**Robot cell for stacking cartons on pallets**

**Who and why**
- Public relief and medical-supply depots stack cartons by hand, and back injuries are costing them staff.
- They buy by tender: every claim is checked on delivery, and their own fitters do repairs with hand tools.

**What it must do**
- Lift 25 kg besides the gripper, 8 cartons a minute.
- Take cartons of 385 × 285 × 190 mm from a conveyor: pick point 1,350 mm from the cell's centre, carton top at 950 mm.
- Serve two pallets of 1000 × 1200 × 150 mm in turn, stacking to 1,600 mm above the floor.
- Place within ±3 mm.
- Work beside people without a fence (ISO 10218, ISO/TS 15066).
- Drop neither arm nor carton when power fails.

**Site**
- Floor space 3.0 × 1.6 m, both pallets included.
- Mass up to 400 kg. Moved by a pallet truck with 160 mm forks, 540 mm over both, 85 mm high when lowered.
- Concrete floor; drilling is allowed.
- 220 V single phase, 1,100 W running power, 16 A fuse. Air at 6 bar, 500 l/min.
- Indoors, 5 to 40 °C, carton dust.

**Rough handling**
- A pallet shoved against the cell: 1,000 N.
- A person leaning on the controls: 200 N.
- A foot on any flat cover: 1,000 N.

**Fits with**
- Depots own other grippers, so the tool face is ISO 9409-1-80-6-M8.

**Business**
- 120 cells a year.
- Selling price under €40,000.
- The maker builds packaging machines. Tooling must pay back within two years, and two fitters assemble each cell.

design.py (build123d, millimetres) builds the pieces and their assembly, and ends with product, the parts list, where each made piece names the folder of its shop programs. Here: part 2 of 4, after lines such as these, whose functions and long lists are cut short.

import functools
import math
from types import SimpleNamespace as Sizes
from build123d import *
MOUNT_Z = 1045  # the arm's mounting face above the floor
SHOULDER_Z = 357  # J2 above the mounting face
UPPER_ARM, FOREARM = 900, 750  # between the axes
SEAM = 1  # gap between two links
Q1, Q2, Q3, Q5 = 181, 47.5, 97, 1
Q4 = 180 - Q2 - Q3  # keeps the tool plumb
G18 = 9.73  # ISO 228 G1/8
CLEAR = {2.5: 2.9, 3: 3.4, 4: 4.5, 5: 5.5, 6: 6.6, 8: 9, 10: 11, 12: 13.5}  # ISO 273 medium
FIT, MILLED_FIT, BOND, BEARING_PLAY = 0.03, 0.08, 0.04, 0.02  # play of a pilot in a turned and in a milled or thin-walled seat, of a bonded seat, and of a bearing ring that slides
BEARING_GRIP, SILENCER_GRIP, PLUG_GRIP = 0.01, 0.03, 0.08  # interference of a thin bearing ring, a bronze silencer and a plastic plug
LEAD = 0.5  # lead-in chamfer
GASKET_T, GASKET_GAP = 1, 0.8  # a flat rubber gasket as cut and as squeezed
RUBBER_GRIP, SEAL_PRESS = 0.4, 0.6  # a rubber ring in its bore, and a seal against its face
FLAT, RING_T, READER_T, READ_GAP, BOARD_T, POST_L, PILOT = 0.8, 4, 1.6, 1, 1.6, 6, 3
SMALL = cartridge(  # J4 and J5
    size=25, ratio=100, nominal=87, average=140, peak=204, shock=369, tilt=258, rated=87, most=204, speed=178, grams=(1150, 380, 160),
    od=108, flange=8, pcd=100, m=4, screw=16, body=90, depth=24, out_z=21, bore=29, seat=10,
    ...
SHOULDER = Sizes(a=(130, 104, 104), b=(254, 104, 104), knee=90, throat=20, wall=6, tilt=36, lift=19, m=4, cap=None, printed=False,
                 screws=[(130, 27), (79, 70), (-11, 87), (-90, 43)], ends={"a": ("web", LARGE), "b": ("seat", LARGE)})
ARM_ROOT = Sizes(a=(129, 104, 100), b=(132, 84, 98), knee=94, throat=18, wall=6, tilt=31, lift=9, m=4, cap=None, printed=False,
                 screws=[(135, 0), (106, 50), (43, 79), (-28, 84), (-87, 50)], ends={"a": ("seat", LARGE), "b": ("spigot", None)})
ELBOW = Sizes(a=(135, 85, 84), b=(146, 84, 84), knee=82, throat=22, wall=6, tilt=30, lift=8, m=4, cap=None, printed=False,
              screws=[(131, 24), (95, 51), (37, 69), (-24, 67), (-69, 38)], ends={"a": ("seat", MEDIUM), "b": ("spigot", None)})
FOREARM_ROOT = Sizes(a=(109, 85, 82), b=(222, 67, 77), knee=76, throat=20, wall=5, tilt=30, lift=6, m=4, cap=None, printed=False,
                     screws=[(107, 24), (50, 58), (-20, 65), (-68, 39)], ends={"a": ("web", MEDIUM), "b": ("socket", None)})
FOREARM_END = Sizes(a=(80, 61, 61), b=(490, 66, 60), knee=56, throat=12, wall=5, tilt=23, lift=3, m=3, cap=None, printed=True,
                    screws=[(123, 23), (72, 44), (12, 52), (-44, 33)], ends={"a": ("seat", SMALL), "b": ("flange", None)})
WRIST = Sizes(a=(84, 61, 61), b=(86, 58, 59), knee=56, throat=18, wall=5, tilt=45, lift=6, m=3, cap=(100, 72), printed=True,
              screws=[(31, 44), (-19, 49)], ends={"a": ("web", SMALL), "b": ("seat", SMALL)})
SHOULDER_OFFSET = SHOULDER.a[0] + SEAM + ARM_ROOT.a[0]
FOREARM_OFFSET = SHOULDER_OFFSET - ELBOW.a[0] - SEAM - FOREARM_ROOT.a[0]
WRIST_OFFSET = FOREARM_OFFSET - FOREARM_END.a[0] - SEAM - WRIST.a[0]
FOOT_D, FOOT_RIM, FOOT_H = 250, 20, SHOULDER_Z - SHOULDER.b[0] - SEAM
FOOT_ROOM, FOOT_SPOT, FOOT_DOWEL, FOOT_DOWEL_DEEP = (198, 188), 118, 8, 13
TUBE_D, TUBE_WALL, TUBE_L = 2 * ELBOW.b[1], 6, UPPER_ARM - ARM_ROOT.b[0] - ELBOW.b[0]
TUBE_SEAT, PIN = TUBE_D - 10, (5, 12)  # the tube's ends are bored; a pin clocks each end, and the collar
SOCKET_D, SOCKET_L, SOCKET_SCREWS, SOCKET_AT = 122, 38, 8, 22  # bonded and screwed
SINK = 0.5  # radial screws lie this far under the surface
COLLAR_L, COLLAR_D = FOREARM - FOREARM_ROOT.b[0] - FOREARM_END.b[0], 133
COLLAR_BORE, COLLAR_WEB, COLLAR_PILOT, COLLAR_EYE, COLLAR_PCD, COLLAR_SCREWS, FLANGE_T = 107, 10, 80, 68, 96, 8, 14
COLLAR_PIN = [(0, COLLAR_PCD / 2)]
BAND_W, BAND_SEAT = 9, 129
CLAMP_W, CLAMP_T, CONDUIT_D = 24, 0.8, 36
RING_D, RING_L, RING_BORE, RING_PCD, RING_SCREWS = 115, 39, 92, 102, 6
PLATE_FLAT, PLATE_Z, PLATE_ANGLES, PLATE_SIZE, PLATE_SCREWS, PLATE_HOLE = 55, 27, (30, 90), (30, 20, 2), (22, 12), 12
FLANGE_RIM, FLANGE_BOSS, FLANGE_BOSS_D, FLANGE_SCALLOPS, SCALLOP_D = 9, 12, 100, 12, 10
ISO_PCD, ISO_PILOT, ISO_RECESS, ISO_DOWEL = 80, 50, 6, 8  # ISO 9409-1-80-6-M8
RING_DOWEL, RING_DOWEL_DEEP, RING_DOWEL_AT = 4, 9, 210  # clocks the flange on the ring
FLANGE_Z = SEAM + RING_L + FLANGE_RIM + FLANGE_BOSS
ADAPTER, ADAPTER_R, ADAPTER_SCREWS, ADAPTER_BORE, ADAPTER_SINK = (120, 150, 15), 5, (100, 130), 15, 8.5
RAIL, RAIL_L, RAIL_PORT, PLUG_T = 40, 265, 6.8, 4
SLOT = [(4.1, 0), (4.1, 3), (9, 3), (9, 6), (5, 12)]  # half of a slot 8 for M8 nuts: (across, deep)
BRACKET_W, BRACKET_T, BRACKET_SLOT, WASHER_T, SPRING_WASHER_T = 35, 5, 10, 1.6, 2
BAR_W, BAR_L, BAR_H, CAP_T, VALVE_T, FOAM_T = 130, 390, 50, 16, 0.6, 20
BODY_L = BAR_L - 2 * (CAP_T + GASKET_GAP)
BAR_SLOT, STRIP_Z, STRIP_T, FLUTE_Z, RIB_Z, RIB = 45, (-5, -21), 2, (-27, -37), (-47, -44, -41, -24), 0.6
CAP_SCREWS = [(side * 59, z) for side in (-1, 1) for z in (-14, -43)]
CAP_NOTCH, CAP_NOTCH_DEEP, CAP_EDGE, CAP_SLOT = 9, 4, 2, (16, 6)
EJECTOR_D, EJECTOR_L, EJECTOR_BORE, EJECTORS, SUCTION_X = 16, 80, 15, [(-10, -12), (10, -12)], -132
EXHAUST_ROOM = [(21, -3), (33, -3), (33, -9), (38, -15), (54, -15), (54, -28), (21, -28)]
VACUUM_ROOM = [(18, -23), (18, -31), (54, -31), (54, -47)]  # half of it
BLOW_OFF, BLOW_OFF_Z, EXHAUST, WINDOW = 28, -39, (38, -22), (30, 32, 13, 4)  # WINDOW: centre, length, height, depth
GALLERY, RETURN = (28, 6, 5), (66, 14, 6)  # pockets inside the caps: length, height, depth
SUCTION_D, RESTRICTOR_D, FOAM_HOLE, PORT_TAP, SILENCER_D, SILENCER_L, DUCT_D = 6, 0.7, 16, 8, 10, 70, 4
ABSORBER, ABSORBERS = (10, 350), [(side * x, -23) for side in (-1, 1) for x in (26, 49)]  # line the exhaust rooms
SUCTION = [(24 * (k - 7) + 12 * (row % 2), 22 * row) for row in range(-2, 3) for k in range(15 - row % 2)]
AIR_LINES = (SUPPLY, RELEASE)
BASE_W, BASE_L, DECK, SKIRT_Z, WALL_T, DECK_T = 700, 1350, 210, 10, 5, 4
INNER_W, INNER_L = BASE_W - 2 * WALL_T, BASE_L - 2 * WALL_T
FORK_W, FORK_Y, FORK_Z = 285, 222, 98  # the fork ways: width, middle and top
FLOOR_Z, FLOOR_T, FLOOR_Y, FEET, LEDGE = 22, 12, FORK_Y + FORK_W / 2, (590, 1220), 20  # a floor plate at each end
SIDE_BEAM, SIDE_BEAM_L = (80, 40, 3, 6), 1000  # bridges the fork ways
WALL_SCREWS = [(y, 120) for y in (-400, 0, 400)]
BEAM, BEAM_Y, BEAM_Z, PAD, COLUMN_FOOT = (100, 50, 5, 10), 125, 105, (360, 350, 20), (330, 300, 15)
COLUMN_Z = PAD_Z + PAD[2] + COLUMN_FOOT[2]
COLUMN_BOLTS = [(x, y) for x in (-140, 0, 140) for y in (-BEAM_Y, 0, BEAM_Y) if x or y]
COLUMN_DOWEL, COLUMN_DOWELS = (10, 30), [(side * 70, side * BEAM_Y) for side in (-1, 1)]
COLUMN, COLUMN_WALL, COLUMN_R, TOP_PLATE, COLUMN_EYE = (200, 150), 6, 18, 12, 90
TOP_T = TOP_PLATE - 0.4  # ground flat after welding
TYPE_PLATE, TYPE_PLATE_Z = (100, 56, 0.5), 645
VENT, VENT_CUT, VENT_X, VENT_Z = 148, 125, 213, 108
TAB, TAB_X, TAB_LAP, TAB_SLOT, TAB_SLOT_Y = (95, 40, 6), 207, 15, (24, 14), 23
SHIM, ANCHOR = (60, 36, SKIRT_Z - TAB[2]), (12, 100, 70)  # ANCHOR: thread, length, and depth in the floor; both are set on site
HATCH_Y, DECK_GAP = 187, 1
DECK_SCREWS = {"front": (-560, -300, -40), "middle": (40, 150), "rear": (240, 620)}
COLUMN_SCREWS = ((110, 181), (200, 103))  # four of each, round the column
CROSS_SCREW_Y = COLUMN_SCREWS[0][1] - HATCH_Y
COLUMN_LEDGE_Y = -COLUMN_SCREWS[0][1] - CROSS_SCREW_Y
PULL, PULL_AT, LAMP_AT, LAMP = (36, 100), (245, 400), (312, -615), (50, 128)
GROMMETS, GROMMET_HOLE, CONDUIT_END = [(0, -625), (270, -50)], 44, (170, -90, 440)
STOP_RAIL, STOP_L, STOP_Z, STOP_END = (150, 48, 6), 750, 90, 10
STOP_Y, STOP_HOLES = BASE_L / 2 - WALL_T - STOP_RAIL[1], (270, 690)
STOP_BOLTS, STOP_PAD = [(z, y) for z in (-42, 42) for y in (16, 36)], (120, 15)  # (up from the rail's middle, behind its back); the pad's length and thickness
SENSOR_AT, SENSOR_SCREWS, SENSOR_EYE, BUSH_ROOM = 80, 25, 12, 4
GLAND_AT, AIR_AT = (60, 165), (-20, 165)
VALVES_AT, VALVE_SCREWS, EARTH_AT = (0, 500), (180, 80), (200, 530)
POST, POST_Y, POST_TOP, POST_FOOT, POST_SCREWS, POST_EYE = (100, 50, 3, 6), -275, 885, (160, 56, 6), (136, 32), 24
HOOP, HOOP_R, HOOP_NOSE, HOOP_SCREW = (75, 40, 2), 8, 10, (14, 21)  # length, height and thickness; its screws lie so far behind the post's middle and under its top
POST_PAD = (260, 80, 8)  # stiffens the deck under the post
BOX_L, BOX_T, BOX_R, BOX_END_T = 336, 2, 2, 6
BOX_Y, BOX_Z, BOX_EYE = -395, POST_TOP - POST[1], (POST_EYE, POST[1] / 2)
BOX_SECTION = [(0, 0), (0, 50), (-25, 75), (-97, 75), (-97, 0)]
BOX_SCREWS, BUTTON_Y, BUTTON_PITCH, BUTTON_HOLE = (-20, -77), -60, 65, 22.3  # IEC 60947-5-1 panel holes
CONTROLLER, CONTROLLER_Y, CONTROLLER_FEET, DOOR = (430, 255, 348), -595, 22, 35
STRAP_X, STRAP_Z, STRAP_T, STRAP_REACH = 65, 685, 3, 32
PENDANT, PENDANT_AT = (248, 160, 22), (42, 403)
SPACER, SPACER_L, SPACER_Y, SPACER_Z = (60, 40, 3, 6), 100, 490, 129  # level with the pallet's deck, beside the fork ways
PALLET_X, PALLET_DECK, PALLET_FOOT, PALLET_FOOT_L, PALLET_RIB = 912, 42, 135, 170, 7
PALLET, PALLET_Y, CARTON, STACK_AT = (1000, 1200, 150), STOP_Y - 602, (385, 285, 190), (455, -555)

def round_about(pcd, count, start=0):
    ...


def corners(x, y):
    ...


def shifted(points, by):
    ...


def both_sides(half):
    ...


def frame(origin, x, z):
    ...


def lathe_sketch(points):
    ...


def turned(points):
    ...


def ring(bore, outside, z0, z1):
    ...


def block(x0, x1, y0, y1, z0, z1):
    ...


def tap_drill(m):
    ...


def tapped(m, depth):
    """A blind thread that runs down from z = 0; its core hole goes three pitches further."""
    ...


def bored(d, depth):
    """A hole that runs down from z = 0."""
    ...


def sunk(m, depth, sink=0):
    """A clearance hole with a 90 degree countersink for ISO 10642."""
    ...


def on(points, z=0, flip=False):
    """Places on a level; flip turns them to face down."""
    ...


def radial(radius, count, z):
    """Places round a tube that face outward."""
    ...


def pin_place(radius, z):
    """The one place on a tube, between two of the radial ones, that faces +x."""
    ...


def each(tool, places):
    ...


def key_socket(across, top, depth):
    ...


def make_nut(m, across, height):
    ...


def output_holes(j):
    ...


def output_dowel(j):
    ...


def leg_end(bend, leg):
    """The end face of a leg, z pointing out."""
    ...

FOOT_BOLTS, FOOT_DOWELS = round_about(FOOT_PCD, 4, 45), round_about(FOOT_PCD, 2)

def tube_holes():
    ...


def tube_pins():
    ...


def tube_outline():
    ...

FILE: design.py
def make_upper_arm_tube():
    """Both ends are faced and bored for their spigots."""
    with BuildPart() as tube:
        revolve(lathe_sketch(tube_outline()), Axis.Z)
        add(each(sunk(5, TUBE_WALL + 2, SINK), tube_holes()) + each(bored(PIN[0], TUBE_WALL + 2), tube_pins()), mode=Mode.SUBTRACT)
    return tube.part


def collar_outline():
    spigot, under = 1 - SOCKET_L, COLLAR_L - COLLAR_WEB
    return [(COLLAR_BORE, spigot, LEAD), (SOCKET_D - MILLED_FIT, spigot, 1), (SOCKET_D - MILLED_FIT, 0), (BAND_SEAT, 0), (BAND_SEAT, BAND_W), (COLLAR_D, BAND_W), (COLLAR_D, COLLAR_L, LEAD),
            (COLLAR_PILOT - MILLED_FIT, COLLAR_L), (COLLAR_PILOT - MILLED_FIT, COLLAR_L + PILOT, LEAD), (COLLAR_EYE, COLLAR_L + PILOT, 1), (COLLAR_EYE, under, 1), (COLLAR_BORE, under)]


def make_forearm_collar():
    with BuildPart() as collar:
        revolve(lathe_sketch(collar_outline()), Axis.Z)
        add(each(bored(CLEAR[5], COLLAR_WEB), on(round_about(COLLAR_PCD, COLLAR_SCREWS, 22.5), COLLAR_L)), mode=Mode.SUBTRACT)
        add(each(bored(5, 9), radial(SOCKET_D / 2, SOCKET_SCREWS, -SOCKET_AT)), mode=Mode.SUBTRACT)
        add(each(bored(PIN[0], COLLAR_WEB), on(COLLAR_PIN, COLLAR_L) + pin_place(SOCKET_D / 2, -SOCKET_AT)), mode=Mode.SUBTRACT)
    return collar.part


def make_collar_seal():
    """Squeezed between the collar's shoulder and the end of the forearm root."""
    low, high = -SEAL_PRESS, BAND_W + SEAL_PRESS
    return turned([(BAND_SEAT, low), (COLLAR_D + 1, low, LEAD), (COLLAR_D + 1, high, LEAD), (BAND_SEAT, high)])


def make_clamp_liner(clamp):
    half, d = CLAMP_W / 2, 2 * clamp.r
    return turned([(d + clamp.taper, -half), (d + 9, -half, 1), (d + 9, 4 - half), (d + 6, 4 - half), (d + 6, half - 4), (d + 9, half - 4), (d + 9, half, 1), (d - clamp.taper, half)])


def make_clamp_band(clamp):
    return ring(2 * clamp.r + 6, 2 * (clamp.r + 3 + CLAMP_T), 4 - CLAMP_W / 2, CLAMP_W / 2 - 4)


def make_clamp_lock(clamp):
    """Two trunnions and a T-bolt with its nut."""
    r = clamp.r + 3 + CLAMP_T
    with BuildPart() as lock:
        add([Pos(math.sqrt((r + 5) ** 2 - 20 ** 2), side * 20) * ring(0, 13, -7.9, 7.9) for side in (-1, 1)])
        add(Pos(r + 4, -22, 0) * Rot(-90, 0, 0) * turned([(0, 0), (6, 0), (6, 48), (11, 48), (11, 58), (6, 58), (6, 70), (0, 70)]))
        add(ring(0, 2 * r, -10, 10), mode=Mode.SUBTRACT)
    return lock.part


def holder_block(foot, reach):
    """Split block round the conduit, on a stem that reaches back to foot."""
    with BuildPart() as holder:
        with BuildSketch(Plane.XY.offset(-14)):
            with Locations((reach, 0)):
                RectangleRounded(50, 50, 14)
                Rectangle(12, 62)
                Circle(CONDUIT_D / 2 + 0.5, mode=Mode.SUBTRACT)
        extrude(amount=28)
        add(block(foot, reach - 22, -14, 14, -7.9, 7.9))
    return holder.part


def make_clamp_holder(clamp):
    with BuildPart() as holder:
        add(holder_block(clamp.r, clamp.reach))
        add(ring(0, 2 * (clamp.r + 3 + CLAMP_T), -20, 20), mode=Mode.SUBTRACT)
    return holder.part


def column_sketch(grow):
    with BuildSketch() as sketch:
        RectangleRounded(COLUMN[0] + 2 * grow, COLUMN[1] + 2 * grow, COLUMN_R + grow)
    return sketch.sketch


STRAP_HOLDER = Pos(STRAP_X, -COLUMN[1] / 2) * Rot(0, 0, -90)


def make_column_strap():
    with BuildPart() as strap:
        extrude(column_sketch(STRAP_T), 14, both=True)
        add(STRAP_HOLDER * holder_block(1, STRAP_REACH))
        extrude(column_sketch(0), 14, both=True, mode=Mode.SUBTRACT)
    return strap.part


# ================================================================ tool
RING_HOLES, ISO_HOLES, ISO_PIN = round_about(RING_PCD, RING_SCREWS), round_about(ISO_PCD, 6, 30), [(ISO_PCD / 2, 0)]
RING_PLATES = [Rot(0, 0, angle) * frame((PLATE_FLAT, 0, -PLATE_Z), (0, 1, 0), (1, 0, 0)) for angle in PLATE_ANGLES]
FLANGE_L, RING_PIN = FLANGE_RIM + FLANGE_BOSS, round_about(RING_PCD, 1, RING_DOWEL_AT)
PORTS = [(-BLOW_OFF, CAP_T / 2), (0, CAP_T / 2), (BLOW_OFF, CAP_T / 2)]


def tool_ring_outline():
    j = SMALL
    return [(j.eye, -PILOT, LEAD), (j.out_d, -PILOT), (j.out_d, 0, LEAD), (RING_D, 0, LEAD), (RING_D, -RING_L, LEAD), (RING_BORE, -RING_L, LEAD), (RING_BORE, -PILOT - j.web), (j.eye, -PILOT - j.web, LEAD)]


def make_tool_ring():
    """Cup on the output of J5, with flats for the hand-guiding button and the tool socket."""
    with BuildPart() as cup:
        revolve(lathe_sketch(tool_ring_outline()), Axis.Z)
        add(each(bored(CLEAR[SMALL.out_m], SMALL.web), on(output_holes(SMALL), -PILOT)), mode=Mode.SUBTRACT)
        add(each(bored(SMALL.dowel, SMALL.web), on(output_dowel(SMALL), -PILOT)), mode=Mode.SUBTRACT)
        add(each(tapped(4, 9), on(RING_HOLES, -RING_L, True)) + each(bored(RING_DOWEL, RING_DOWEL_DEEP + 0.6), on(RING_PIN, -RING_L, True)), mode=Mode.SUBTRACT)
        for plate in RING_PLATES:
            add(plate * block(-30, 30, -30, PLATE_SIZE[1] / 2 + 0.5, 0, 10), mode=Mode.SUBTRACT)
            add([plate * bored(PLATE_HOLE, 14), *(plate * p * bored(2.5, 14) for p in on(corners(*PLATE_SCREWS)))], mode=Mode.SUBTRACT)
    return cup.part


def make_ring_plate(outline):
    with BuildPart() as plate:
        with BuildSketch():
            RectangleRounded(*PLATE_SIZE[:2], 2)
        extrude(amount=PLATE_SIZE[2])
        add(each(sunk(2.5, 3), on(corners(*PLATE_SCREWS), PLATE_SIZE[2])), mode=Mode.SUBTRACT)
        revolve(lathe_sketch(outline), Axis.Z)
    return plate.part


def make_hand_button():
    return make_ring_plate([(0, -16), (11.6, -16, LEAD), (11.6, 1), (15, 1), (15, 5, LEAD), (12, 5), (12, 9), (4, 13, 0, 5), (0, 13)])


def make_tool_socket():
    return make_ring_plate([(0, -16), (11.6, -16, LEAD), (11.6, 1), (14, 1), (14, 6, LEAD), (9, 6), (9, 2.5), (0, 2.5)])


def tool_flange_outline():
    return [(0, PILOT), (RING_BORE - MILLED_FIT, PILOT, LEAD), (RING_BORE - MILLED_FIT, 0), (RING_D, 0, LEAD), (RING_D, -FLANGE_RIM, LEAD), (FLANGE_BOSS_D, -FLANGE_RIM), (FLANGE_BOSS_D, -FLANGE_L, LEAD),
            (ISO_PILOT, -FLANGE_L, LEAD), (ISO_PILOT, ISO_RECESS - FLANGE_L), (0, ISO_RECESS - FLANGE_L)]


def make_tool_flange():
    """Its lower face follows ISO 9409-1-80-6-M8."""
    with BuildPart() as flange:
        revolve(lathe_sketch(tool_flange_outline()), Axis.Z)
        add(each(bored(SCALLOP_D, FLANGE_BOSS), on(round_about(RING_PCD, FLANGE_SCALLOPS), -FLANGE_RIM)), mode=Mode.SUBTRACT)
        add(each(bored(CLEAR[4], FLANGE_RIM), on(RING_HOLES)) + each(bored(RING_DOWEL, FLANGE_RIM), on(RING_PIN)), mode=Mode.SUBTRACT)
        add(each(bored(8, FLANGE_L + PILOT), on(ISO_HOLES, PILOT)), mode=Mode.SUBTRACT)
        add(each(bored(ISO_DOWEL, FLANGE_L + PILOT), on(ISO_PIN, PILOT)), mode=Mode.SUBTRACT)
    return flange.part


def make_adapter_plate():
    with BuildPart() as plate:
        with BuildSketch():
            RectangleRounded(*ADAPTER[:2], ADAPTER_R)
        extrude(amount=-ADAPTER[2])
        add(turned([(0, 0), (ISO_PILOT - MILLED_FIT, 0), (ISO_PILOT - MILLED_FIT, PILOT, LEAD), (0, PILOT)]))
        add(each(bored(CLEAR[8], ADAPTER[2]), on(ISO_HOLES + corners(*ADAPTER_SCREWS))), mode=Mode.SUBTRACT)
        add(each(bored(ADAPTER_BORE, ADAPTER_SINK), on(corners(*ADAPTER_SCREWS)) + on(ISO_HOLES, -ADAPTER[2], True)), mode=Mode.SUBTRACT)
        add(each(bored(ISO_DOWEL, ADAPTER[2]), on(ISO_PIN)), mode=Mode.SUBTRACT)
    return plate.part


def t_slot(x, top):
    return [(x + across, top - deep) for across, deep in both_sides(SLOT)]


def rail_section():
    """Outline and corner cells of the 40 x 40 slot 8 profile."""
    half, outline = RAIL / 2, []
    side = [(half - 1, half), *t_slot(0, half), (1 - half, half)]
    for _ in range(4):
        outline, side = outline + side, [(-y, x) for x, y in side]
    return outline, [shifted(corners(6, 6), at) for at in corners(RAIL - 11, RAIL - 11)]


def profile(outline, holes, length):
    """An extrusion along z, about its middle."""
    with BuildPart() as bar:
        with BuildSketch():
            Polygon(*outline, align=None)
            for hole in holes:
                Polygon(*hole, align=None, mode=Mode.SUBTRACT)
        extrude(amount=length / 2, both=True)
    return bar.part


def make_cross_rail():
    with BuildPart() as rail:
        add(profile(*rail_section(), RAIL_L))
        Cylinder(RAIL_PORT / 2, RAIL_L, mode=Mode.SUBTRACT)
    return rail.part


def make_rail_plug():
    with BuildPart() as plug:
        with BuildSketch():
            RectangleRounded(RAIL, RAIL, 3)
        extrude(amount=PLUG_T)
        chamfer(plug.edges().group_by(Axis.Z)[-1], 1)
        add(turned([(0, 0), (RAIL_PORT + PLUG_GRIP, 0), (RAIL_PORT + PLUG_GRIP, -10, LEAD), (0, -10)]))
    return plug.part


BRACKET_SCREWS = [frame((BRACKET_T, 0, RAIL / 2), (0, 1, 0), (1, 0, 0)), Pos(25, 0, BRACKET_T)]


def make_bracket():
    with BuildPart() as bracket:
        with BuildSketch(Plane.XZ):
            Polygon((0, 0), (RAIL, 0), (RAIL, BRACKET_T), (BRACKET_T, RAIL), (0, RAIL), align=None)
        extrude(amount=BRACKET_W / 2, both=True)
        add(block(BRACKET_T, RAIL, 3 - BRACKET_W / 2, BRACKET_W / 2 - 3, BRACKET_T, RAIL), mode=Mode.SUBTRACT)
        for seat, turn in zip(BRACKET_SCREWS, (90, 0)):
            with BuildSketch(Plane(seat)):
                with Locations(Rot(0, 0, turn) * Pos(BRACKET_SLOT / 4, 0)):
                    SlotCenterToCenter(BRACKET_SLOT, CLEAR[8])
            extrude(amount=-BRACKET_T, mode=Mode.SUBTRACT)
    return bracket.part


def bar_section():
    """Outline and rooms of the vacuum bar's extrusion; its top lies at y = 0."""
    w = BAR_W / 2
    ribs = [[(w, z - RIB), (w - RIB, z), (w, z + RIB)] for z in RIB_Z]
    side = [(w, -BAR_H), *sum(ribs[:-1], []), (w, FLUTE_Z[1]), (w - 1.5, FLUTE_Z[1] + 1.5), (w - 1.5, FLUTE_Z[0] - 1.5), (w, FLUTE_Z[0]), *ribs[-1],
            (w, STRIP_Z[1]), (w - STRIP_T, STRIP_Z[1]), (w - STRIP_T, STRIP_Z[0]), (w, STRIP_Z[0]), (w, -CAP_EDGE), (w - CAP_EDGE, 0), *t_slot(BAR_SLOT, 0)]
    return both_sides(side), [both_sides(VACUUM_ROOM[::-1]), EXHAUST_ROOM[::-1], [(-x, y) for x, y in EXHAUST_ROOM]]


BAR_FLOOR = frame((0, -BAR_H, 0), (0, 0, 1), (0, -1, 0))
EJECTOR_PORTS = [(SUCTION_X, x) for x, _ in EJECTORS]


def make_bar_body():
    """Two ejector bores over a vacuum room, with an exhaust room on each side; the inlet is at -z."""
    with BuildPart() as bar:
        add(profile(*bar_section(), BODY_L))
        add(each(bored(EJECTOR_BORE, BODY_L), on(EJECTORS, BODY_L / 2)) + each(bored(tap_drill(4), BODY_L), on(CAP_SCREWS, BODY_L / 2)), mode=Mode.SUBTRACT)
        add(each(turned([(0, 0), (EJECTOR_D, 0), (EJECTOR_D, -EJECTOR_L), (0, -EJECTOR_L - 0.3 * EJECTOR_D)]), on(EJECTORS, -BODY_L / 2, True)), mode=Mode.SUBTRACT)
        add(each(bored(4, 14), on(CAP_SCREWS, BODY_L / 2) + on(CAP_SCREWS, -BODY_L / 2, True)), mode=Mode.SUBTRACT)
        add([BAR_FLOOR * p * bored(SUCTION_D, 5) for p in on(SUCTION)], mode=Mode.SUBTRACT)
        add([BAR_FLOOR * p * bored(SUCTION_D, BAR_H + EJECTORS[0][1]) for p in on(EJECTOR_PORTS)], mode=Mode.SUBTRACT)
    return bar.part


def make_ejector():
    """Venturi cartridge: a nozzle, a suction window and a diffuser between two sealing lands."""
    window, land = BODY_L / 2 + SUCTION_X, EJECTOR_D + PLUG_GRIP
    with BuildPart() as ejector:
        revolve(lathe_sketch([(6, 0), (land, 0, LEAD), (land, 14), (13, 14), (13, EJECTOR_L - 14), (land, EJECTOR_L - 14), (land, EJECTOR_L, 0.3), (9, EJECTOR_L),
                              (4, window + 5), (8, window + 4), (8, window - 4), (1.5, window - 4), (6, window - 12)]), Axis.Z)
        add(Pos(0, 0, window) * Rot(90, 0, 0) * ring(0, 5, -10, 10), mode=Mode.SUBTRACT)
        add([Rot(0, 0, turn) * Pos(0, 3.4, window - 4) * Rot(12, 0, 0) * block(-2.6, 2.6, -0.4, 0, -0.5, 7) for turn in (0, 180)])
    return ejector.part


def cap_outline():
    w, (wide, deep) = BAR_W / 2, CAP_SLOT
    return both_sides([(w, -BAR_H), (w, -CAP_EDGE), (w - CAP_EDGE, 0), (BAR_SLOT + wide / 2, 0), (BAR_SLOT + wide / 2, -deep), (BAR_SLOT - wide / 2, -deep), (BAR_SLOT - wide / 2, 0)])


def cap_blank():
    """z = 0 is the face toward the bar."""
    with BuildPart() as cap:
        with BuildSketch():
            Polygon(*cap_outline(), align=None)
        extrude(amount=CAP_T)
        with BuildSketch(Plane.XY.offset(CAP_T)):
            with Locations([(x + math.copysign(5, x), y) for x, y in CAP_SCREWS]):
                SlotCenterToCenter(10, CAP_NOTCH)
        extrude(amount=-CAP_NOTCH_DEEP, mode=Mode.SUBTRACT)
        add(each(bored(CLEAR[4], CAP_T), on(CAP_SCREWS, CAP_T)), mode=Mode.SUBTRACT)
    return cap.part


CAP_TOP = frame((0, 0, 0), (-1, 0, 0), (0, 1, 0))
EXHAUSTS, BLOW_OFFS = [(side * EXHAUST[0], EXHAUST[1]) for side in (-1, 1)], [(side * BLOW_OFF, BLOW_OFF_Z) for side in (-1, 1)]


def make_inlet_cap():
    """The middle port feeds the ejectors, the outer ones blow off; the windows let the exhaust out."""
    with BuildPart() as cap:
        add(cap_blank())
        with BuildSketch(Plane.XY.offset(CAP_T)):
            with Locations([(side * WINDOW[0], EXHAUST[1]) for side in (-1, 1)]):
                SlotOverall(WINDOW[1], WINDOW[2])
        extrude(amount=-WINDOW[3], mode=Mode.SUBTRACT)
        with BuildSketch():
            with Locations((0, EJECTORS[0][1])):
                SlotOverall(*GALLERY[:2])
        extrude(amount=GALLERY[2], mode=Mode.SUBTRACT)
        add(each(bored(SILENCER_D, CAP_T), on(EXHAUSTS, CAP_T)) + each(bored(DUCT_D + 2, CAP_T / 2 + 3), on(BLOW_OFFS, 0, True)), mode=Mode.SUBTRACT)
        add([CAP_TOP * p * tapped(G18, PORT_TAP) for p in on(PORTS)], mode=Mode.SUBTRACT)
        add([CAP_TOP * p * bored(DUCT_D, -BLOW_OFF_Z) for p in on(PORTS[::2])], mode=Mode.SUBTRACT)
    return cap.part


def make_closed_cap():
    """Its pocket turns the ejectors' air back into the exhaust rooms."""
    with BuildPart() as cap:
        add(cap_blank())
        with BuildSketch():
            with Locations((0, EJECTORS[0][1])):
                SlotOverall(*RETURN[:2])
        extrude(amount=RETURN[2], mode=Mode.SUBTRACT)
    return cap.part


def make_cap_gasket():
    with BuildPart() as gasket:
        with BuildSketch():
            Polygon(*cap_outline(), align=None)
            for points, d in ((CAP_SCREWS, CLEAR[4]), (EJECTORS, 12), (EXHAUSTS, SILENCER_D), (BLOW_OFFS, 6), ([(side * 27, EJECTORS[0][1]) for side in (-1, 1)], 10)):
                with Locations(points):
                    Circle(d / 2, mode=Mode.SUBTRACT)
        extrude(amount=GASKET_T)
    return gasket.part


def make_silencer():
    """Straight-through type: its long porous wall opens into the foam of the exhaust room, and its bore doesn't clog with dust."""
    bore, seat, head, land = SILENCER_D - 3, SILENCER_D + SILENCER_GRIP, SILENCER_D + 2, 9
    return turned([(bore, -SILENCER_L), (SILENCER_D - 0.4, -SILENCER_L, LEAD), (SILENCER_D - 0.4, -land), (seat, 1 - land), (seat, 0), (head, 0), (head, 3, LEAD), (bore, 3)])


def make_absorber():
    with BuildPart() as strip:
        Box(ABSORBER[0], ABSORBER[0], ABSORBER[1])
    return strip.part


def pierced_pad(hole, thickness):
    with BuildPart() as pad:
        with BuildSketch():
            RectangleRounded(BAR_L, BAR_W, 2)
            with Locations(SUCTION):
                Circle(hole / 2, mode=Mode.SUBTRACT)
        extrude(amount=thickness)
    return pad.part


def make_valve_plate():
    """A restrictor for each cell: the ejectors hold 30 kPa with half of the cells open."""
    return pierced_pad(RESTRICTOR_D, VALVE_T)


def make_foam_pad():
    return pierced_pad(FOAM_HOLE, FOAM_T)


def make_side_strip():
    with BuildPart() as strip:
        with BuildSketch():
            Rectangle(BODY_L - 1, STRIP_Z[0] - STRIP_Z[1] - 0.4)
        extrude(amount=STRIP_T)
    return strip.part


def make_air_fitting(line):
    d = line.tube
    with BuildPart() as fitting:
        revolve(lathe_sketch([(6, -6), (G18, -6, LEAD), (G18, 0), (d + 5.8, 0), (d + 5.8, 18.5, 0.6), (d + 2, 18.5), (d + 2, 19.6), (d + 4, 19.6), (d + 4, 21), (d + 0.2, 21), (d + 0.2, 2.5), (6, 2.5)]), Axis.Z)
        with BuildSketch():
            RegularPolygon(d / 2 + 3, 6, major_radius=False, rotation=30)
            Circle(6, mode=Mode.SUBTRACT)
        extrude(amount=5)
    return fitting.part


def make_port_plug():
    with BuildPart() as plug:
        revolve(lathe_sketch([(0, -6), (G18, -6, LEAD), (G18, 0), (14, 0), (14, 3, LEAD), (0, 3)]), Axis.Z)
        add(key_socket(5, 3, 5), mode=Mode.SUBTRACT)
    return plug.part


def make_air_tee(line):
    """The branch points to +x, the run lies along y."""
    ways, hub, length = [(Rot(0, 90, 0), line.feed), (Rot(90, 0, 0), line.tube), (Rot(-90, 0, 0), line.tube)], line.feed + 6, line.feed + 17
    with BuildPart() as tee:
        Box(hub, hub, hub)
        for turn, d in ways:
            add(turn * turned([(0, 0), (d + 5, 0), (d + 5, length - 17), (d + 9, length - 15), (d + 9, length - 3, 1), (d + 3, length - 3), (d + 3, length - 2), (d + 7, length - 2), (d + 7, length), (0, length)]))
        for turn, d in ways:
            add(turn * turned([(0, -3), (d - 2, -3), (d - 2, length - 16), (d + 0.2, length - 16), (d + 0.2, length), (0, length)]), mode=Mode.SUBTRACT)
    return tee.part


# ================================================================ stand
def plate_with(size, thickness, holes, at=(0, 0), radius=0):
    """A flat piece; holes: (points, diameter) or (points, (width, height, corner radius))."""
    with BuildPart() as plate:
        with BuildSketch():
            with Locations(at):
                RectangleRounded(*size, radius) if radius else Rectangle(*size)
            for points, hole in holes:
                with Locations(points):
                    RectangleRounded(*hole, mode=Mode.SUBTRACT) if isinstance(hole, tuple) else Circle(hole / 2, mode=Mode.SUBTRACT)
        extrude(amount=thickness)
    return plate.part


def box_tube(size, length):
    with BuildPart() as tube:
        with BuildSketch():
            RectangleRounded(size[0], size[1], size[3])
            RectangleRounded(size[0] - 2 * size[2], size[1] - 2 * size[2], size[3] - size[2], mode=Mode.SUBTRACT)
        extrude(amount=length)
    return tube.part


WALL_H, WALL_MID, LEDGE_Z = DECK - SKIRT_Z, (DECK + SKIRT_Z) / 2, DECK - DECK_T - LEDGE
LEDGE_X, CROSS_L = INNER_W / 2 - LEDGE / 2, INNER_W - 2 * LEDGE
VALVE_HOLES, VENTS = shifted(corners(*VALVE_SCREWS), VALVES_AT), [(side * VENT_X, VENT_Z) for side in (-1, 1)]

RAIL_HOLES, RAIL_EYE = [(STOP_Y + y, STOP_Z + z) for z, y in STOP_BOLTS], (STOP_Y + STOP_RAIL[1] / 2, STOP_Z)
LEDGE_HOLES = sorted(y for row in DECK_SCREWS.values() for y in row)
BEAM_L, COLUMN_LEDGE_ENDS = INNER_W - 2 * SIDE_BEAM[1], (COLUMN_LEDGE_Y + LEDGE / 2, HATCH_Y - LEDGE / 2)
CROSS_HOLES, COLUMN_LEDGE_HOLES = [(side * COLUMN_SCREWS[0][0], CROSS_SCREW_Y) for side in (-1, 1)], [(0, side * COLUMN_SCREWS[1][1]) for side in (-1, 1)]
POST_HOLES, UNIONS = corners(*POST_SCREWS), [line.union for line in AIR_LINES]
LAMPS, PULLS = [[(side * x, y) for side in (-1, 1)] for x, y in (LAMP_AT, PULL_AT)]
COLUMN_L, POST_L_OUT, ARM_L = MOUNT_Z - TOP_T - COLUMN_Z, POST_TOP - DECK - POST_FOOT[2], POST_Y + POST[1] / 2 - BOX_Y
BUTTONS = [(BUTTON_PITCH * k, BUTTON_Y) for k in range(-2, 3)]
BEAM_VENT = frame((0, BEAM[1] / 2, 80), (1, 0, 0), (0, 1, 0))  # lets the air out while it is welded
SIDE_BEAM_HOLES = [frame((z - FORK_Z - SIDE_BEAM[0] / 2, SIDE_BEAM[1] / 2, SIDE_BEAM_L / 2 + y), (1, 0, 0), (0, 1, 0)) for y, z in WALL_SCREWS]
HOOP_HOLES = [frame((side * POST[0] / 2, HOOP_SCREW[0], POST_L_OUT - HOOP_SCREW[1]), (0, 1, 0), (side, 0, 0)) for side in (-1, 1)]
LID_HOLES = [(side * (BOX_L - BOX_END_T) / 2, y) for side in (-1, 1) for y in BOX_SCREWS]
FLOOR_FEET = corners(*FEET)[:2]


def make_floor_plate():
    """One at each end of the base; the rear one carries the valves and the earth screw."""
    return plate_with((INNER_W, INNER_L / 2 - FLOOR_Y), FLOOR_T, [(FLOOR_FEET, 16), (VALVE_HOLES, 5), ([EARTH_AT], 6)], (0, (INNER_L / 2 + FLOOR_Y) / 2))


def make_side_wall():
    """The fork ways are open to the floor, so that a pallet truck rolls right under the base."""
    ways = [(side * FORK_Y, FORK_Z / 2) for side in (-1, 1)]
    return plate_with((BASE_L, WALL_H), WALL_T, [(ways, (FORK_W, FORK_Z, 5)), (RAIL_HOLES, CLEAR[10]), ([RAIL_EYE], SENSOR_EYE), (WALL_SCREWS, CLEAR[4])], (0, WALL_MID))


def end_wall(*more):
    return plate_with((INNER_W, WALL_H), WALL_T, [(VENTS, (VENT_CUT, VENT_CUT, 3)), *more], (0, WALL_MID))


def make_front_wall():
    return end_wall()


def make_rear_wall():
    return end_wall(([GLAND_AT, AIR_AT], 20))


def make_side_beam():
    """Three screws draw it to the side wall for welding."""
    with BuildPart() as beam:
        add(box_tube(SIDE_BEAM, SIDE_BEAM_L))
        add(each(bored(4, SIDE_BEAM[2]), SIDE_BEAM_HOLES), mode=Mode.SUBTRACT)
    return beam.part


def make_pallet_spacer():
    """Welded to a side wall; it keeps the pallet clear of the turning arm and its conduit."""
    return box_tube(SPACER, SPACER_L)


def make_cross_beam():
    with BuildPart() as beam:
        add(box_tube(BEAM, BEAM_L))
        add(BEAM_VENT * bored(6, BEAM[2]), mode=Mode.SUBTRACT)
    return beam.part


def make_stop_pad():
    """Welded into a rear corner between floor plate and ledge; it takes a stop rail's moment."""
    low = FLOOR_Z + FLOOR_T
    return plate_with((STOP_PAD[0], LEDGE_Z - low), STOP_PAD[1], [(RAIL_HOLES, 10), ([RAIL_EYE], 2 * SENSOR_EYE)], ((INNER_L - STOP_PAD[0]) / 2, (LEDGE_Z + low) / 2))


def make_column_pad():
    return plate_with(PAD[:2], PAD[2], [([(0, 0)], COLUMN_EYE), (COLUMN_BOLTS, 12), (COLUMN_DOWELS, COLUMN_DOWEL[0])], radius=10)


def ledge_bar(x0, x1, y0, y1, holes):
    with BuildPart() as ledge:
        add(block(x0, x1, y0, y1, 0, LEDGE))
        add(each(tapped(4, 10), on(holes, LEDGE)), mode=Mode.SUBTRACT)
    return ledge.part


def make_side_ledge():
    return ledge_bar(-LEDGE / 2, LEDGE / 2, -INNER_L / 2, INNER_L / 2, [(0, y) for y in LEDGE_HOLES])


def make_cross_ledge():
    return ledge_bar(-CROSS_L / 2, CROSS_L / 2, -LEDGE / 2, LEDGE / 2, CROSS_HOLES)


def make_column_ledge():
    return ledge_bar(-LEDGE / 2, LEDGE / 2, *COLUMN_LEDGE_ENDS, COLUMN_LEDGE_HOLES)


def make_anchor_tab():
    """It stands clear of the floor, so that the feet can be set both ways."""
    return plate_with((TAB[0], TAB[1] + TAB_LAP), TAB[2], [([(0, TAB_SLOT_Y)], (*TAB_SLOT, 6))], (0, (TAB[1] - TAB_LAP) / 2), 5)


def make_shim():
    """A slotted pack that fills the gap under a tab once the base is level."""
    return plate_with(SHIM[:2], SHIM[2], [([(-SHIM[0] / 2, 0)], (SHIM[0] + TAB_SLOT[1], TAB_SLOT[1], 6))], radius=3)


def make_floor_anchor():
    """Wedge anchor with its washer and nut; z = 0 is the top of the tab."""
    m, length, deep = ANCHOR
    top = length - deep - SKIRT_Z
    with BuildPart() as anchor:
        revolve(lathe_sketch([(0, -SKIRT_Z), (m, -SKIRT_Z), (m, 0), (2 * m, 0), (2 * m, 2.5), (m, 2.5), (m, top, 1), (0, top)]), Axis.Z)
        add(Pos(0, 0, 2.5) * make_nut(m, 18, 10.8))
    return anchor.part


def make_levelling_foot():
    """Set from above with a key and locked by its nut, both through the opening of the vent beside it."""
    with BuildPart() as foot:
        revolve(lathe_sketch([(0, 0), (80, 0), (80, 5), (34, 10), (16, 10), (16, 60, 1), (0, 60)]), Axis.Z)
        with BuildSketch(Plane.XY.offset(10)):
            RegularPolygon(12, 6, major_radius=False)
        extrude(amount=7)
        add(key_socket(8, 60, 8), mode=Mode.SUBTRACT)
    return foot.part


def louvres(size, thickness, count):
    """A square grille on z = 0 whose slats slope down."""
    pitch = (size - 14) / count
    with BuildPart() as grille:
        with BuildSketch():
            RectangleRounded(size, size, 4)
        extrude(amount=thickness)
        with BuildSketch(Plane.YZ):
            with Locations([(7 - size / 2 + pitch * k, thickness) for k in range(count)]):
                Polygon((0, 0), (pitch - 2, -3), (pitch - 2, 0), align=None)
        extrude(amount=size / 2, both=True, mode=Mode.SUBTRACT)
        add([block(18 - size / 2, size / 2 - 18, y - 2.5, y, 0, thickness) for y in [5 - size / 2 + pitch * k for k in range(2, count)]], mode=Mode.SUBTRACT)
    return grille.part


def make_vent():
    """It clips into the wall from outside, and prises off for its filter mat and the foot behind it."""
    half = VENT_CUT / 2
    with BuildPart() as vent:
        add(louvres(VENT, 11, 14))
        with BuildSketch():
            RectangleRounded(VENT_CUT, VENT_CUT, 3)
            RectangleRounded(VENT_CUT - 4, VENT_CUT - 4, 1, mode=Mode.SUBTRACT)
        extrude(amount=-WALL_T - 10)
        with BuildSketch(Plane.XZ):
            for side in (-1, 1):
                Polygon(*[(side * x, z) for x, z in ((half - 1, -WALL_T), (half - 1, -WALL_T - 8), (half + 0.6, -WALL_T))][::side], align=None)  # barbs
        extrude(amount=VENT_CUT / 4, both=True)
    return vent.part


def make_cable_gland():
    with BuildPart() as gland:
        revolve(lathe_sketch([(11, -8), (20, -8, LEAD), (20, 0), (21, 0), (21, 11), (24, 11), (24, 22), (16, 27), (11, 27)]), Axis.Z)
        with BuildSketch():
            RegularPolygon(12.5, 6, major_radius=False)
            Circle(10, mode=Mode.SUBTRACT)
        extrude(amount=6.5)
    return gland.part


def make_air_union(line):
    """Bulkhead union, with a push-in socket on each side of the wall."""
    socket = line.feed + 0.2
    with BuildPart() as union:
        revolve(lathe_sketch([(socket, -24), (20, -24, LEAD), (20, 0), (19, 0), (19, 16, 1), (socket, 16), (socket, -1), (line.feed - 3, -1), (line.feed - 3, -7), (socket, -7)]), Axis.Z)
        with BuildSketch():
            RegularPolygon(12, 6, major_radius=False)
            Circle(9, mode=Mode.SUBTRACT)
        extrude(amount=6)
    return union.part


def make_earth_lug():
    """Its barrel points to -y."""
    with BuildPart() as lug:
        add([ring(0, 12, 0, 1), block(-3, 3, -16, 0, 0, 1), block(-3, 3, -20, -10, 0, 6)])
        add([ring(0, 6.4, 0, 1), frame((0, -20, 3), (1, 0, 0), (0, -1, 0)) * bored(4.2, 10)], mode=Mode.SUBTRACT)
    return lug.part


def make_valve_set():
    """Non-return valve, filter regulator, pressure switch, supply valve, blow-off valve and vacuum switch on one plate."""
    with BuildPart() as valves:
        add(plate_with((VALVE_SCREWS[0] + 20, VALVE_SCREWS[1] + 20), 4, [(corners(*VALVE_SCREWS), CLEAR[5])], radius=5))
        add(Pos(-50, 0) * turned([(0, 4), (38, 4), (38, 62), (44, 62), (44, 100), (30, 100), (30, 128, 3), (0, 128)]))
        add([block(-30, 70, -15, 15, 4, 30), block(-10, 12, -35, 35, 30, 65), block(18, 40, -35, 35, 30, 65), block(46, 70, -15, 15, 30, 58), block(-29, -12, -15, 15, 30, 58)])
    return valves.part


def make_column():
    return box_tube((*COLUMN, COLUMN_WALL, COLUMN_R), COLUMN_L)


def make_column_foot():
    return plate_with(COLUMN_FOOT[:2], COLUMN_FOOT[2], [([(0, 0)], COLUMN_EYE), (COLUMN_BOLTS, CLEAR[12]), (COLUMN_DOWELS, COLUMN_DOWEL[0])], radius=10)


def make_type_plate():
    return plate_with(TYPE_PLATE[:2], TYPE_PLATE[2], [], radius=3)


def make_column_top():
    """Its seam is a full-depth bevel weld, ground flush with the tube, so that the arm's screws pass beside it and cut no weld."""
    with BuildPart() as top:
        with BuildSketch():
            Circle(FOOT_D / 2)
            Circle(COLUMN_EYE / 2, mode=Mode.SUBTRACT)
        extrude(amount=TOP_T)
        add(each(bored(10, TOP_T), on(FOOT_BOLTS, TOP_T)) + each(bored(FOOT_DOWEL, TOP_T), on(FOOT_DOWELS, TOP_T)), mode=Mode.SUBTRACT)
    return top.part


def deck_screws(name):
    round_column = [(x, y) for size in COLUMN_SCREWS for x, y in corners(2 * size[0], 2 * size[1]) if name == ("middle" if y > 0 else "front")]
    return [(side * LEDGE_X, y) for side in (-1, 1) for y in DECK_SCREWS[name]] + round_column


def deck_cover(name, y0, y1, holes):
    with BuildPart() as cover:
        add(plate_with((INNER_W - 2 * DECK_GAP, y1 - y0 - 2 * DECK_GAP), DECK_T, holes, (0, (y0 + y1) / 2)))
        extrude(column_sketch(1.5), DECK_T, mode=Mode.SUBTRACT)
        add(each(sunk(4, DECK_T), on(deck_screws(name), DECK_T)), mode=Mode.SUBTRACT)
    return cover.part


def make_front_deck():
    return deck_cover("front", -INNER_L / 2, 0, [(GROMMETS, GROMMET_HOLE), (UNIONS, 20), (LAMPS, CLEAR[12]), ([(0, POST_Y)], POST_EYE + BUSH_ROOM), (shifted(POST_HOLES, (0, POST_Y)), CLEAR[6])])


def make_middle_deck():
    return deck_cover("middle", 0, HATCH_Y, [])


def make_hatch():
    return deck_cover("rear", HATCH_Y, INNER_L / 2, [(PULLS, (*PULL, 4))])


def make_flush_pull():
    with BuildPart() as pull:
        add(plate_with((PULL[0] + 8, PULL[1] + 8), 1.5, [], radius=5))
        with BuildSketch():
            RectangleRounded(*PULL, 4)
        extrude(amount=-16)
        with BuildSketch(Plane.XZ):
            Polygon(*both_sides([(PULL[0] / 2 + 0.6, -DECK_T), (PULL[0] / 2 - 0.5, -DECK_T - 8)]), align=None)  # barbs that catch under the hatch
        extrude(amount=PULL[1] / 4, both=True)
        with BuildSketch(Plane.XY.offset(1.5)):
            RectangleRounded(PULL[0] - 4, PULL[1] - 4, 2)
        extrude(amount=-15.5, mode=Mode.SUBTRACT)
    return pull.part


def make_grommet():
    d = GROMMET_HOLE
    return turned([(d - 6, 2), (d + 8, 2, 1), (d + 8, 0), (d, 0), (d, -DECK_T), (d + 1.6, -DECK_T), (d - 2, -DECK_T - 4), (d - 6, -DECK_T - 4)])


def make_cable_bush(d, panel, beyond=0):
    """It snaps into the panel, and its nose lines the plates beyond."""
    tip = -panel - max(beyond + 1, 5)
    return turned([(d - 3, 1.5), (d + 4, 1.5, LEAD), (d + 4, 0), (d, 0), (d, -panel), (d + 1.6, -panel), (d - 1, -panel - 4), (d - 1, tip), (d - 3, tip)])


def make_lamp_base():
    return turned([(7, -20), (12, -20, LEAD), (12, 0), (LAMP[0], 0), (LAMP[0], 10), (7, 10)])


def make_lamp_lens():
    d, h = LAMP
    return turned([(0, 10), (d, 10), (d, h - 22), (d - 2, h - 22), (d - 2, h - 20), (d, h - 20), (d, h, 3), (0, h)])


STOP_FACE = frame((0, 0, 0), (0, 0, 1), (0, -1, 0))
SENSOR_HOLES = [(SENSOR_AT, side * SENSOR_SCREWS / 2) for side in (-1, 1)]


def make_stop_rail():
    """Channel that the pallet is pushed against; its back lies at y = 0."""
    w, h, t = STOP_RAIL
    with BuildPart() as rail:
        with BuildSketch():
            Polygon(*both_sides([(w / 2, 0), (w / 2, h), (w / 2 - t, h), (w / 2 - t, t)]), align=None)
        extrude(amount=STOP_L)
        add([STOP_FACE * p * bored(10, t) for p in on([(z, 0) for z in (SENSOR_AT, *STOP_HOLES)])], mode=Mode.SUBTRACT)
        add([STOP_FACE * p * sunk(3, t) for p in on(SENSOR_HOLES)], mode=Mode.SUBTRACT)
    return rail.part


def make_stop_plate():
    return plate_with(STOP_RAIL[:2], STOP_END, [(shifted(STOP_BOLTS, (0, -STOP_RAIL[1] / 2)), CLEAR[10]), ([(0, 0)], SENSOR_EYE + BUSH_ROOM)])


def make_pallet_sensor():
    with BuildPart() as sensor:
        add(block(-11, 11, -18, 18, -20, 0))
        add(ring(0, 9, 0, 3))
        add(each(bored(3, 8), on([(0, y) for _, y in SENSOR_HOLES])), mode=Mode.SUBTRACT)
    return sensor.part


def mitred_tube(length):
    """Its long side lies at +y."""
    with BuildPart() as tube:
        add(box_tube(POST, length))
        split(bisect_by=Plane((0, 0, length - POST[1] / 2), z_dir=(0, -1, 1)), keep=Keep.BOTTOM)
    return tube.part


def make_post():
    with BuildPart() as post:
        add(mitred_tube(POST_L_OUT))
        add(each(bored(4, POST[2]), HOOP_HOLES), mode=Mode.SUBTRACT)
    return post.part


def make_post_arm():
    return mitred_tube(ARM_L)


def make_cable_hoop():
    """Guides the arm's cable behind the post; its screws lie on the x axis."""
    (length, height, t), half, nose = HOOP, POST[0] / 2, HOOP_NOSE
    with BuildPart() as hoop:
        with BuildSketch():
            with Locations((0, -nose)):
                RectangleRounded(2 * (half + t), 2 * length, HOOP_R + t)
                RectangleRounded(2 * half, 2 * (length - t), HOOP_R, mode=Mode.SUBTRACT)
            split(bisect_by=Plane.XZ.offset(nose), keep=Keep.BOTTOM)
        extrude(amount=height / 2, both=True)
        add(Rot(0, 90, 0) * ring(0, CLEAR[4], -POST[0], POST[0]), mode=Mode.SUBTRACT)
    return hoop.part


def make_post_foot():
    with BuildPart() as foot:
        add(plate_with(POST_FOOT[:2], POST_FOOT[2], [([(0, 0)], POST_EYE + BUSH_ROOM)], radius=POST[3]))
        add(each(sunk(6, POST_FOOT[2]), on(POST_HOLES, POST_FOOT[2])), mode=Mode.SUBTRACT)
    return foot.part


def make_post_pad():
    return plate_with(POST_PAD[:2], POST_PAD[2], [([(0, 0)], POST_EYE), (POST_HOLES, 6)], radius=10)


def box_section(inset, bottom):
    """The button box across its length, inset from its outside."""
    (_, (_, knee), (shoulder, top), (front, _), _), lean = BOX_SECTION, inset * math.tan(math.radians(22.5))
    with BuildSketch(Plane.YZ) as section:
        Polygon((-inset, bottom), (-inset, knee - lean), (shoulder - lean, top - inset), (front + inset, top - inset), (front + inset, bottom), align=None)
        fillet([v for v in section.vertices() if v.Y > bottom + 1], BOX_R + BOX_T - inset)
    return section.sketch


def make_button_box():
    with BuildPart() as box:
        extrude(box_section(0, 0), BOX_L / 2, both=True)
        extrude(box_section(BOX_T, 0), BOX_L / 2, both=True, mode=Mode.SUBTRACT)
        add(each(bored(BUTTON_HOLE, BOX_T), on(BUTTONS, BOX_SECTION[2][1])), mode=Mode.SUBTRACT)
        add(frame((0, 0, BOX_EYE[1]), (1, 0, 0), (0, 1, 0)) * bored(BOX_EYE[0], BOX_T), mode=Mode.SUBTRACT)
    return box.part


def make_box_end():
    with BuildPart() as end:
        extrude(box_section(BOX_T, BOX_T), BOX_END_T / 2, both=True)
        add(each(tapped(3, 8), on([(0, y) for y in BOX_SCREWS], BOX_T, True)), mode=Mode.SUBTRACT)
    return end.part


def make_box_lid():
    front = BOX_SECTION[-1][0]
    return plate_with((BOX_L + 2 * BOX_T, -front - 2 * BOX_T - 1), BOX_T, [(LID_HOLES, CLEAR[3])], (0, front / 2))


def make_bezel():
    return turned([(0, -14), (22, -14, LEAD), (22, 0), (29.5, 0), (29.5, 11, 2), (22.5, 11), (22.5, 7.5), (25, 7.5), (25, 6), (0, 6)])


def make_button_cap():
    return turned([(0, 6), (24.8, 6), (24.8, 7.5), (22.3, 7.5), (22.3, 11, 0.8), (0, 11)])


def make_selector_knob():
    with BuildPart() as knob:
        add(make_button_cap())
        with BuildSketch(Plane.XY.offset(11)):
            RectangleRounded(7, 21, 3)
        extrude(amount=16)
    return knob.part


def make_contact_block():
    """Fixing ring and contacts behind the panel."""
    with BuildPart() as contacts:
        add(ring(0, 29, -14, -BOX_T))
        add(block(-15, 15, -20, 20, -47, -14))
        add(bored(22, 15), mode=Mode.SUBTRACT)
    return contacts.part


def make_stop_guard():
    with BuildPart() as guard:
        revolve(lathe_sketch([(0, -14), (22, -14, LEAD), (22, 0), (50, 0), (58, 14), (58, 42, 1), (52, 42), (52, 15), (46, 6), (29.5, 6), (29.5, 11), (0, 11)]), Axis.Z)
        add(block(-19, 19, -40, 40, 16, 50), mode=Mode.SUBTRACT)
    return guard.part


def make_mushroom():
    return turned([(0, 11), (18, 11), (18, 20), (40, 20, 1), (40, 30), (22, 39, 0, 9), (0, 39)])


# ================================================================ controller; its origin lies on the deck, under the middle of the door's face
CABINET_SOCKETS, EARTH_STUD, SOCKET_Z, PENDANT_SOCKET = (170, 130, 90), 55, 80, (65, 140)  # sockets: arm, signals and mains


def cabinet_slice(y0, y1, edge=0):
    with BuildPart() as part:
        with BuildSketch(Plane.XZ.offset(-y0)) as section:
            with Locations((0, CONTROLLER_FEET + CONTROLLER[2] / 2)):
                Rectangle(CONTROLLER[0], CONTROLLER[2])
            fillet(section.vertices().group_by(Axis.Y)[-1], 35)
            fillet(section.vertices().group_by(Axis.Y)[0], 8)
        extrude(amount=y0 - y1)
        if edge:
            fillet(part.edges().group_by(Axis.Y)[0], edge)
    return part.part


def make_cabinet():
    """Holds the main switch and fuse, the 48 V and 24 V supplies, the braking resistor, the timed safety relay with two contactors, the computer and its fan."""
    left, back = -CONTROLLER[0] / 2, CONTROLLER[1]
    with BuildPart() as cabinet:
        add([cabinet_slice(0, DOOR - 2, 6), block(left + 4, -left - 4, DOOR - 2, DOOR, CONTROLLER_FEET + 4, CONTROLLER[2] - 12), cabinet_slice(DOOR, back)])
        add([Pos(left - 2, DOOR - 1, z) * ring(0, 11, -32, 32) for z in (CONTROLLER_FEET + 60, CONTROLLER_FEET + CONTROLLER[2] - 75)])
        add([frame((x, back, SOCKET_Z), (1, 0, 0), (0, 1, 0)) * ring(0, 26, 0, 20) for x in CABINET_SOCKETS])
        add(frame((EARTH_STUD, back, SOCKET_Z), (1, 0, 0), (0, 1, 0)) * ring(0, 10, 0, 20))
        add(frame((-left, *PENDANT_SOCKET), (0, 1, 0), (1, 0, 0)) * ring(0, 22, 0, 25))
        add(block(PENDANT_AT[0] - 105, PENDANT_AT[0] + 105, -18, 0, PENDANT_AT[1] - DECK - 40, PENDANT_AT[1] - DECK + PENDANT[1] / 2 + 8))
    return cabinet.part


def make_cabinet_vent():
    return louvres(115, 6, 11)


def make_cabinet_handle():
    with BuildPart() as handle:
        add(plate_with((66, 130), 4, [], radius=6))
        add([block(-8, 22, y - 5, y + 5, 4, 12) for y in (-50, 50)])
        add(frame((20, -58, 11), (1, 0, 0), (0, 1, 0)) * turned([(0, 0), (16, 0, 2), (16, 116, 2), (0, 116)]))
    return handle.part


def make_cabinet_foot():
    return turned([(0, 0), (30, 0, 2), (36, CONTROLLER_FEET), (0, CONTROLLER_FEET)])


def make_cabinet_lock():
    with BuildPart() as lock:
        revolve(lathe_sketch([(0, 0), (24, 0), (24, 5, 2), (0, 5)]), Axis.Z)
        add(block(-1, 1, -5, 5, 1, 5), mode=Mode.SUBTRACT)
    return lock.part


def make_pendant():
    w, h, t = PENDANT
    with BuildPart() as pendant:
        add(plate_with((w, h), t, [], radius=12))
        fillet(pendant.edges().group_by(Axis.Z)[-1], 3)
        add(block(w / 2 - 5, w / 2 + 40, h / 2 - 52, h / 2 - 16, 0, t - 6))
        add(Pos(0, 5, t - 1) * make_pendant_glass(), mode=Mode.SUBTRACT)
    return pendant.part


def make_pendant_glass():
    return plate_with((PENDANT[0] - 16, PENDANT[1] - 26), 1, [([(0, 0)], (172, 106, 1))], radius=5)


def make_pendant_stop():
    return turned([(0, 0), (18, 0), (18, 8), (30, 8, 1), (30, 20, 4), (0, 20)])


# ================================================================ the cell's work
def make_pallet():
    """Moulded grid deck on three runners. Its nine feet are cored out from below"""
    (w, length, h), rib, cell = PALLET, PALLET_RIB, 50
    panels, cells = corners(9 * cell, 11 * cell), []
    for i in range(int(w / cell)):
        for k in range(int(length / cell)):
            x, y = (i + 0.5) * cell - w / 2, (k + 0.5) * cell - length / 2
            if not any(abs(x - u) < 3.4 * cell and abs(y - v) < 4.4 * cell for u, v in panels):
                cells.append([(max(min(x + a, w / 2 - 12), 12 - w / 2), max(min(y + b, length / 2 - 12), 12 - length / 2)) for a, b in corners(cell - rib, cell - rib)])
    for u, v in panels:
        for x, y in [(i * 43.75, k * 45) for i in range(-4, 5) for k in range(-5, 6) if (i + k) % 2]:
            diamond = [(u + max(min(x + a, 175 - rib / 2), rib / 2 - 175), v + max(min(y + b, 225 - rib / 2), rib / 2 - 225)) for a, b in ((38, 0), (0, 39), (-38, 0), (0, -39))]
            cells.append(diamond)
    with BuildPart() as pallet:
        add(plate_with((w, length), h, [], radius=30))
        add([block(side * PALLET_FOOT / 2, side * (w / 2 - PALLET_FOOT), -length, length, 0, h - PALLET_DECK) for side in (-1, 1)], mode=Mode.SUBTRACT)
        add([block(-w, w, side * PALLET_FOOT_L / 2, side * (length / 2 - PALLET_FOOT_L), 22, h - PALLET_DECK) for side in (-1, 1)], mode=Mode.SUBTRACT)
        with BuildSketch():
            with GridLocations((w - PALLET_FOOT) / 2, (length - PALLET_FOOT_L) / 2, 3, 3):
                RectangleRounded(PALLET_FOOT - 2 * rib, PALLET_FOOT_L - 2 * rib, 30 - rib)
        extrude(amount=h - PALLET_DECK, mode=Mode.SUBTRACT)
        add([Solid.extrude(Face(Wire.make_polygon([(x, y, h) for x, y in points])), (0, 0, 6 - PALLET_DECK)) for points in cells], mode=Mode.SUBTRACT)
    return pallet.part


def make_carton():
    with BuildPart() as carton:
        Box(*CARTON, align=(Align.CENTER, Align.CENTER, Align.MIN))
        chamfer(carton.edges(), 3)
    return carton.part


# ================================================================ where everything stands, and in which order it gets there
PLACES, BODIES, JOINS, CABLES = {}, {"stand": []}, [], []
UP, DOWN, WORLD = (0, 0, 1), (0, 0, -1), Location()


def place(name, body, *places):
    """Enters copies of a piece and gives their names."""
    names = [f"{name}-{len(PLACES.get(name, [])) + k + 1}" for k in range(len(places))]
    PLACES.setdefault(name, []).extend(places)
    BODIES.setdefault(body, []).extend(names)
    return names


def copies(name, shape):
    return [at * shape for at in PLACES[name]]


def point(at, *local):
    return [round(v, 3) for v in (at * Pos(*local or (0, 0, 0))).position]


def way(at, local=UP):
    return [round(v, 6) for v in (at * Pos(*local)).position - at.position]


def put(names, at=WORLD, local=UP, travel=30):
    return {"put": names, "from": way(at, local), "travel": travel}


def group(name, steps, at=WORLD, local=UP, travel=30):
    return [{"group": name, "steps": steps}, put(["@" + name], at, local, travel)]


def join(kind, firsts, seconds):
    JOINS.extend([a, b, kind] for a in firsts for b in seconds)


def screws(kind, m, length, body, at, places, lift=0, then=None):
    """Enters screws and gives the steps that drive them, one for each way in. Under an overhang they come in sideways, lift above their seats."""
    steps = {}
    for name, p in zip(place(f"{kind} screw M{m}x{length}", body, *[at * p for p in places]), places):
        step = put([], at * p, UP, length + 2)
        if lift:
            step = {"put": [], "path": [[lift * v for v in step["from"]], then or [300 * v for v in way(at, Vector(p.position.X, p.position.Y).normalized())]]}
        steps.setdefault(str(step), step)["put"].append(name)
    return list(steps.values())


def cable(d, finish, *stations):
    """stations: (body, point) or (body, point, direction); without a direction the cable runs on smoothly."""
    points, through = [Vector(s[1]) for s in stations], []
    for k, (body, at, *heading) in enumerate(stations):
        along = Vector(heading[0]) if heading else (points[min(k + 1, len(points) - 1)] - points[k]).normalized() if k == 0 else (points[k] - points[k - 1]).normalized()
        if not heading and 0 < k < len(points) - 1:
            along += (points[k + 1] - points[k]).normalized()
        through.append([body, [round(v, 2) for v in at], [round(v, 4) for v in along.normalized()]])
    CABLES.append({"d": d, "finish": finish, "through": through})


# ---------------------------------------------------------------- frames of the links
F1 = Pos(0, 0, MOUNT_Z) * Rot(0, 0, Q1)
F2 = F1 * Pos(0, 0, SHOULDER_Z) * Rot(0, Q2, 0)
F3 = F2 * Pos(0, 0, UPPER_ARM) * Rot(0, Q3, 0)
F4 = F3 * Pos(0, 0, FOREARM) * Rot(0, Q4, 0)
F5 = F4 * Pos(0, WRIST_OFFSET, WRIST.b[0]) * Rot(0, 0, Q5)
FOOT_AT, RING_AT = Pos(0, 0, MOUNT_Z), F5 * Pos(0, 0, SEAM) * Rot(180, 0, 0)
HAND = RING_AT * Pos(0, 0, SEAM - FLANGE_Z - ADAPTER[2] - RAIL)
BENDS = {
    "Shoulder": (SHOULDER, "shoulder", F1 * frame((0, 0, SHOULDER_Z), (0, 1, 0), DOWN)),
    "Arm root": (ARM_ROOT, "upper arm", F2 * frame((0, SHOULDER_OFFSET, 0), (0, -1, 0), UP)),
    "Elbow": (ELBOW, "upper arm", F2 * frame((0, SHOULDER_OFFSET, UPPER_ARM), (0, -1, 0), DOWN)),
    "Forearm root": (FOREARM_ROOT, "forearm", F3 * frame((0, FOREARM_OFFSET, 0), (0, 1, 0), UP)),
    "Forearm": (FOREARM_END, "forearm", F3 * frame((0, FOREARM_OFFSET, FOREARM), (0, -1, 0), DOWN)),
    "Wrist": (WRIST, "wrist", F4 * frame((0, WRIST_OFFSET, 0), (0, 1, 0), UP))}
HOUSING = {name: place(name + " housing", body, at) for name, (_, body, at) in BENDS.items()}


def end_of(name, leg):
    return BENDS[name][2] * leg_end(BENDS[name][0], leg)
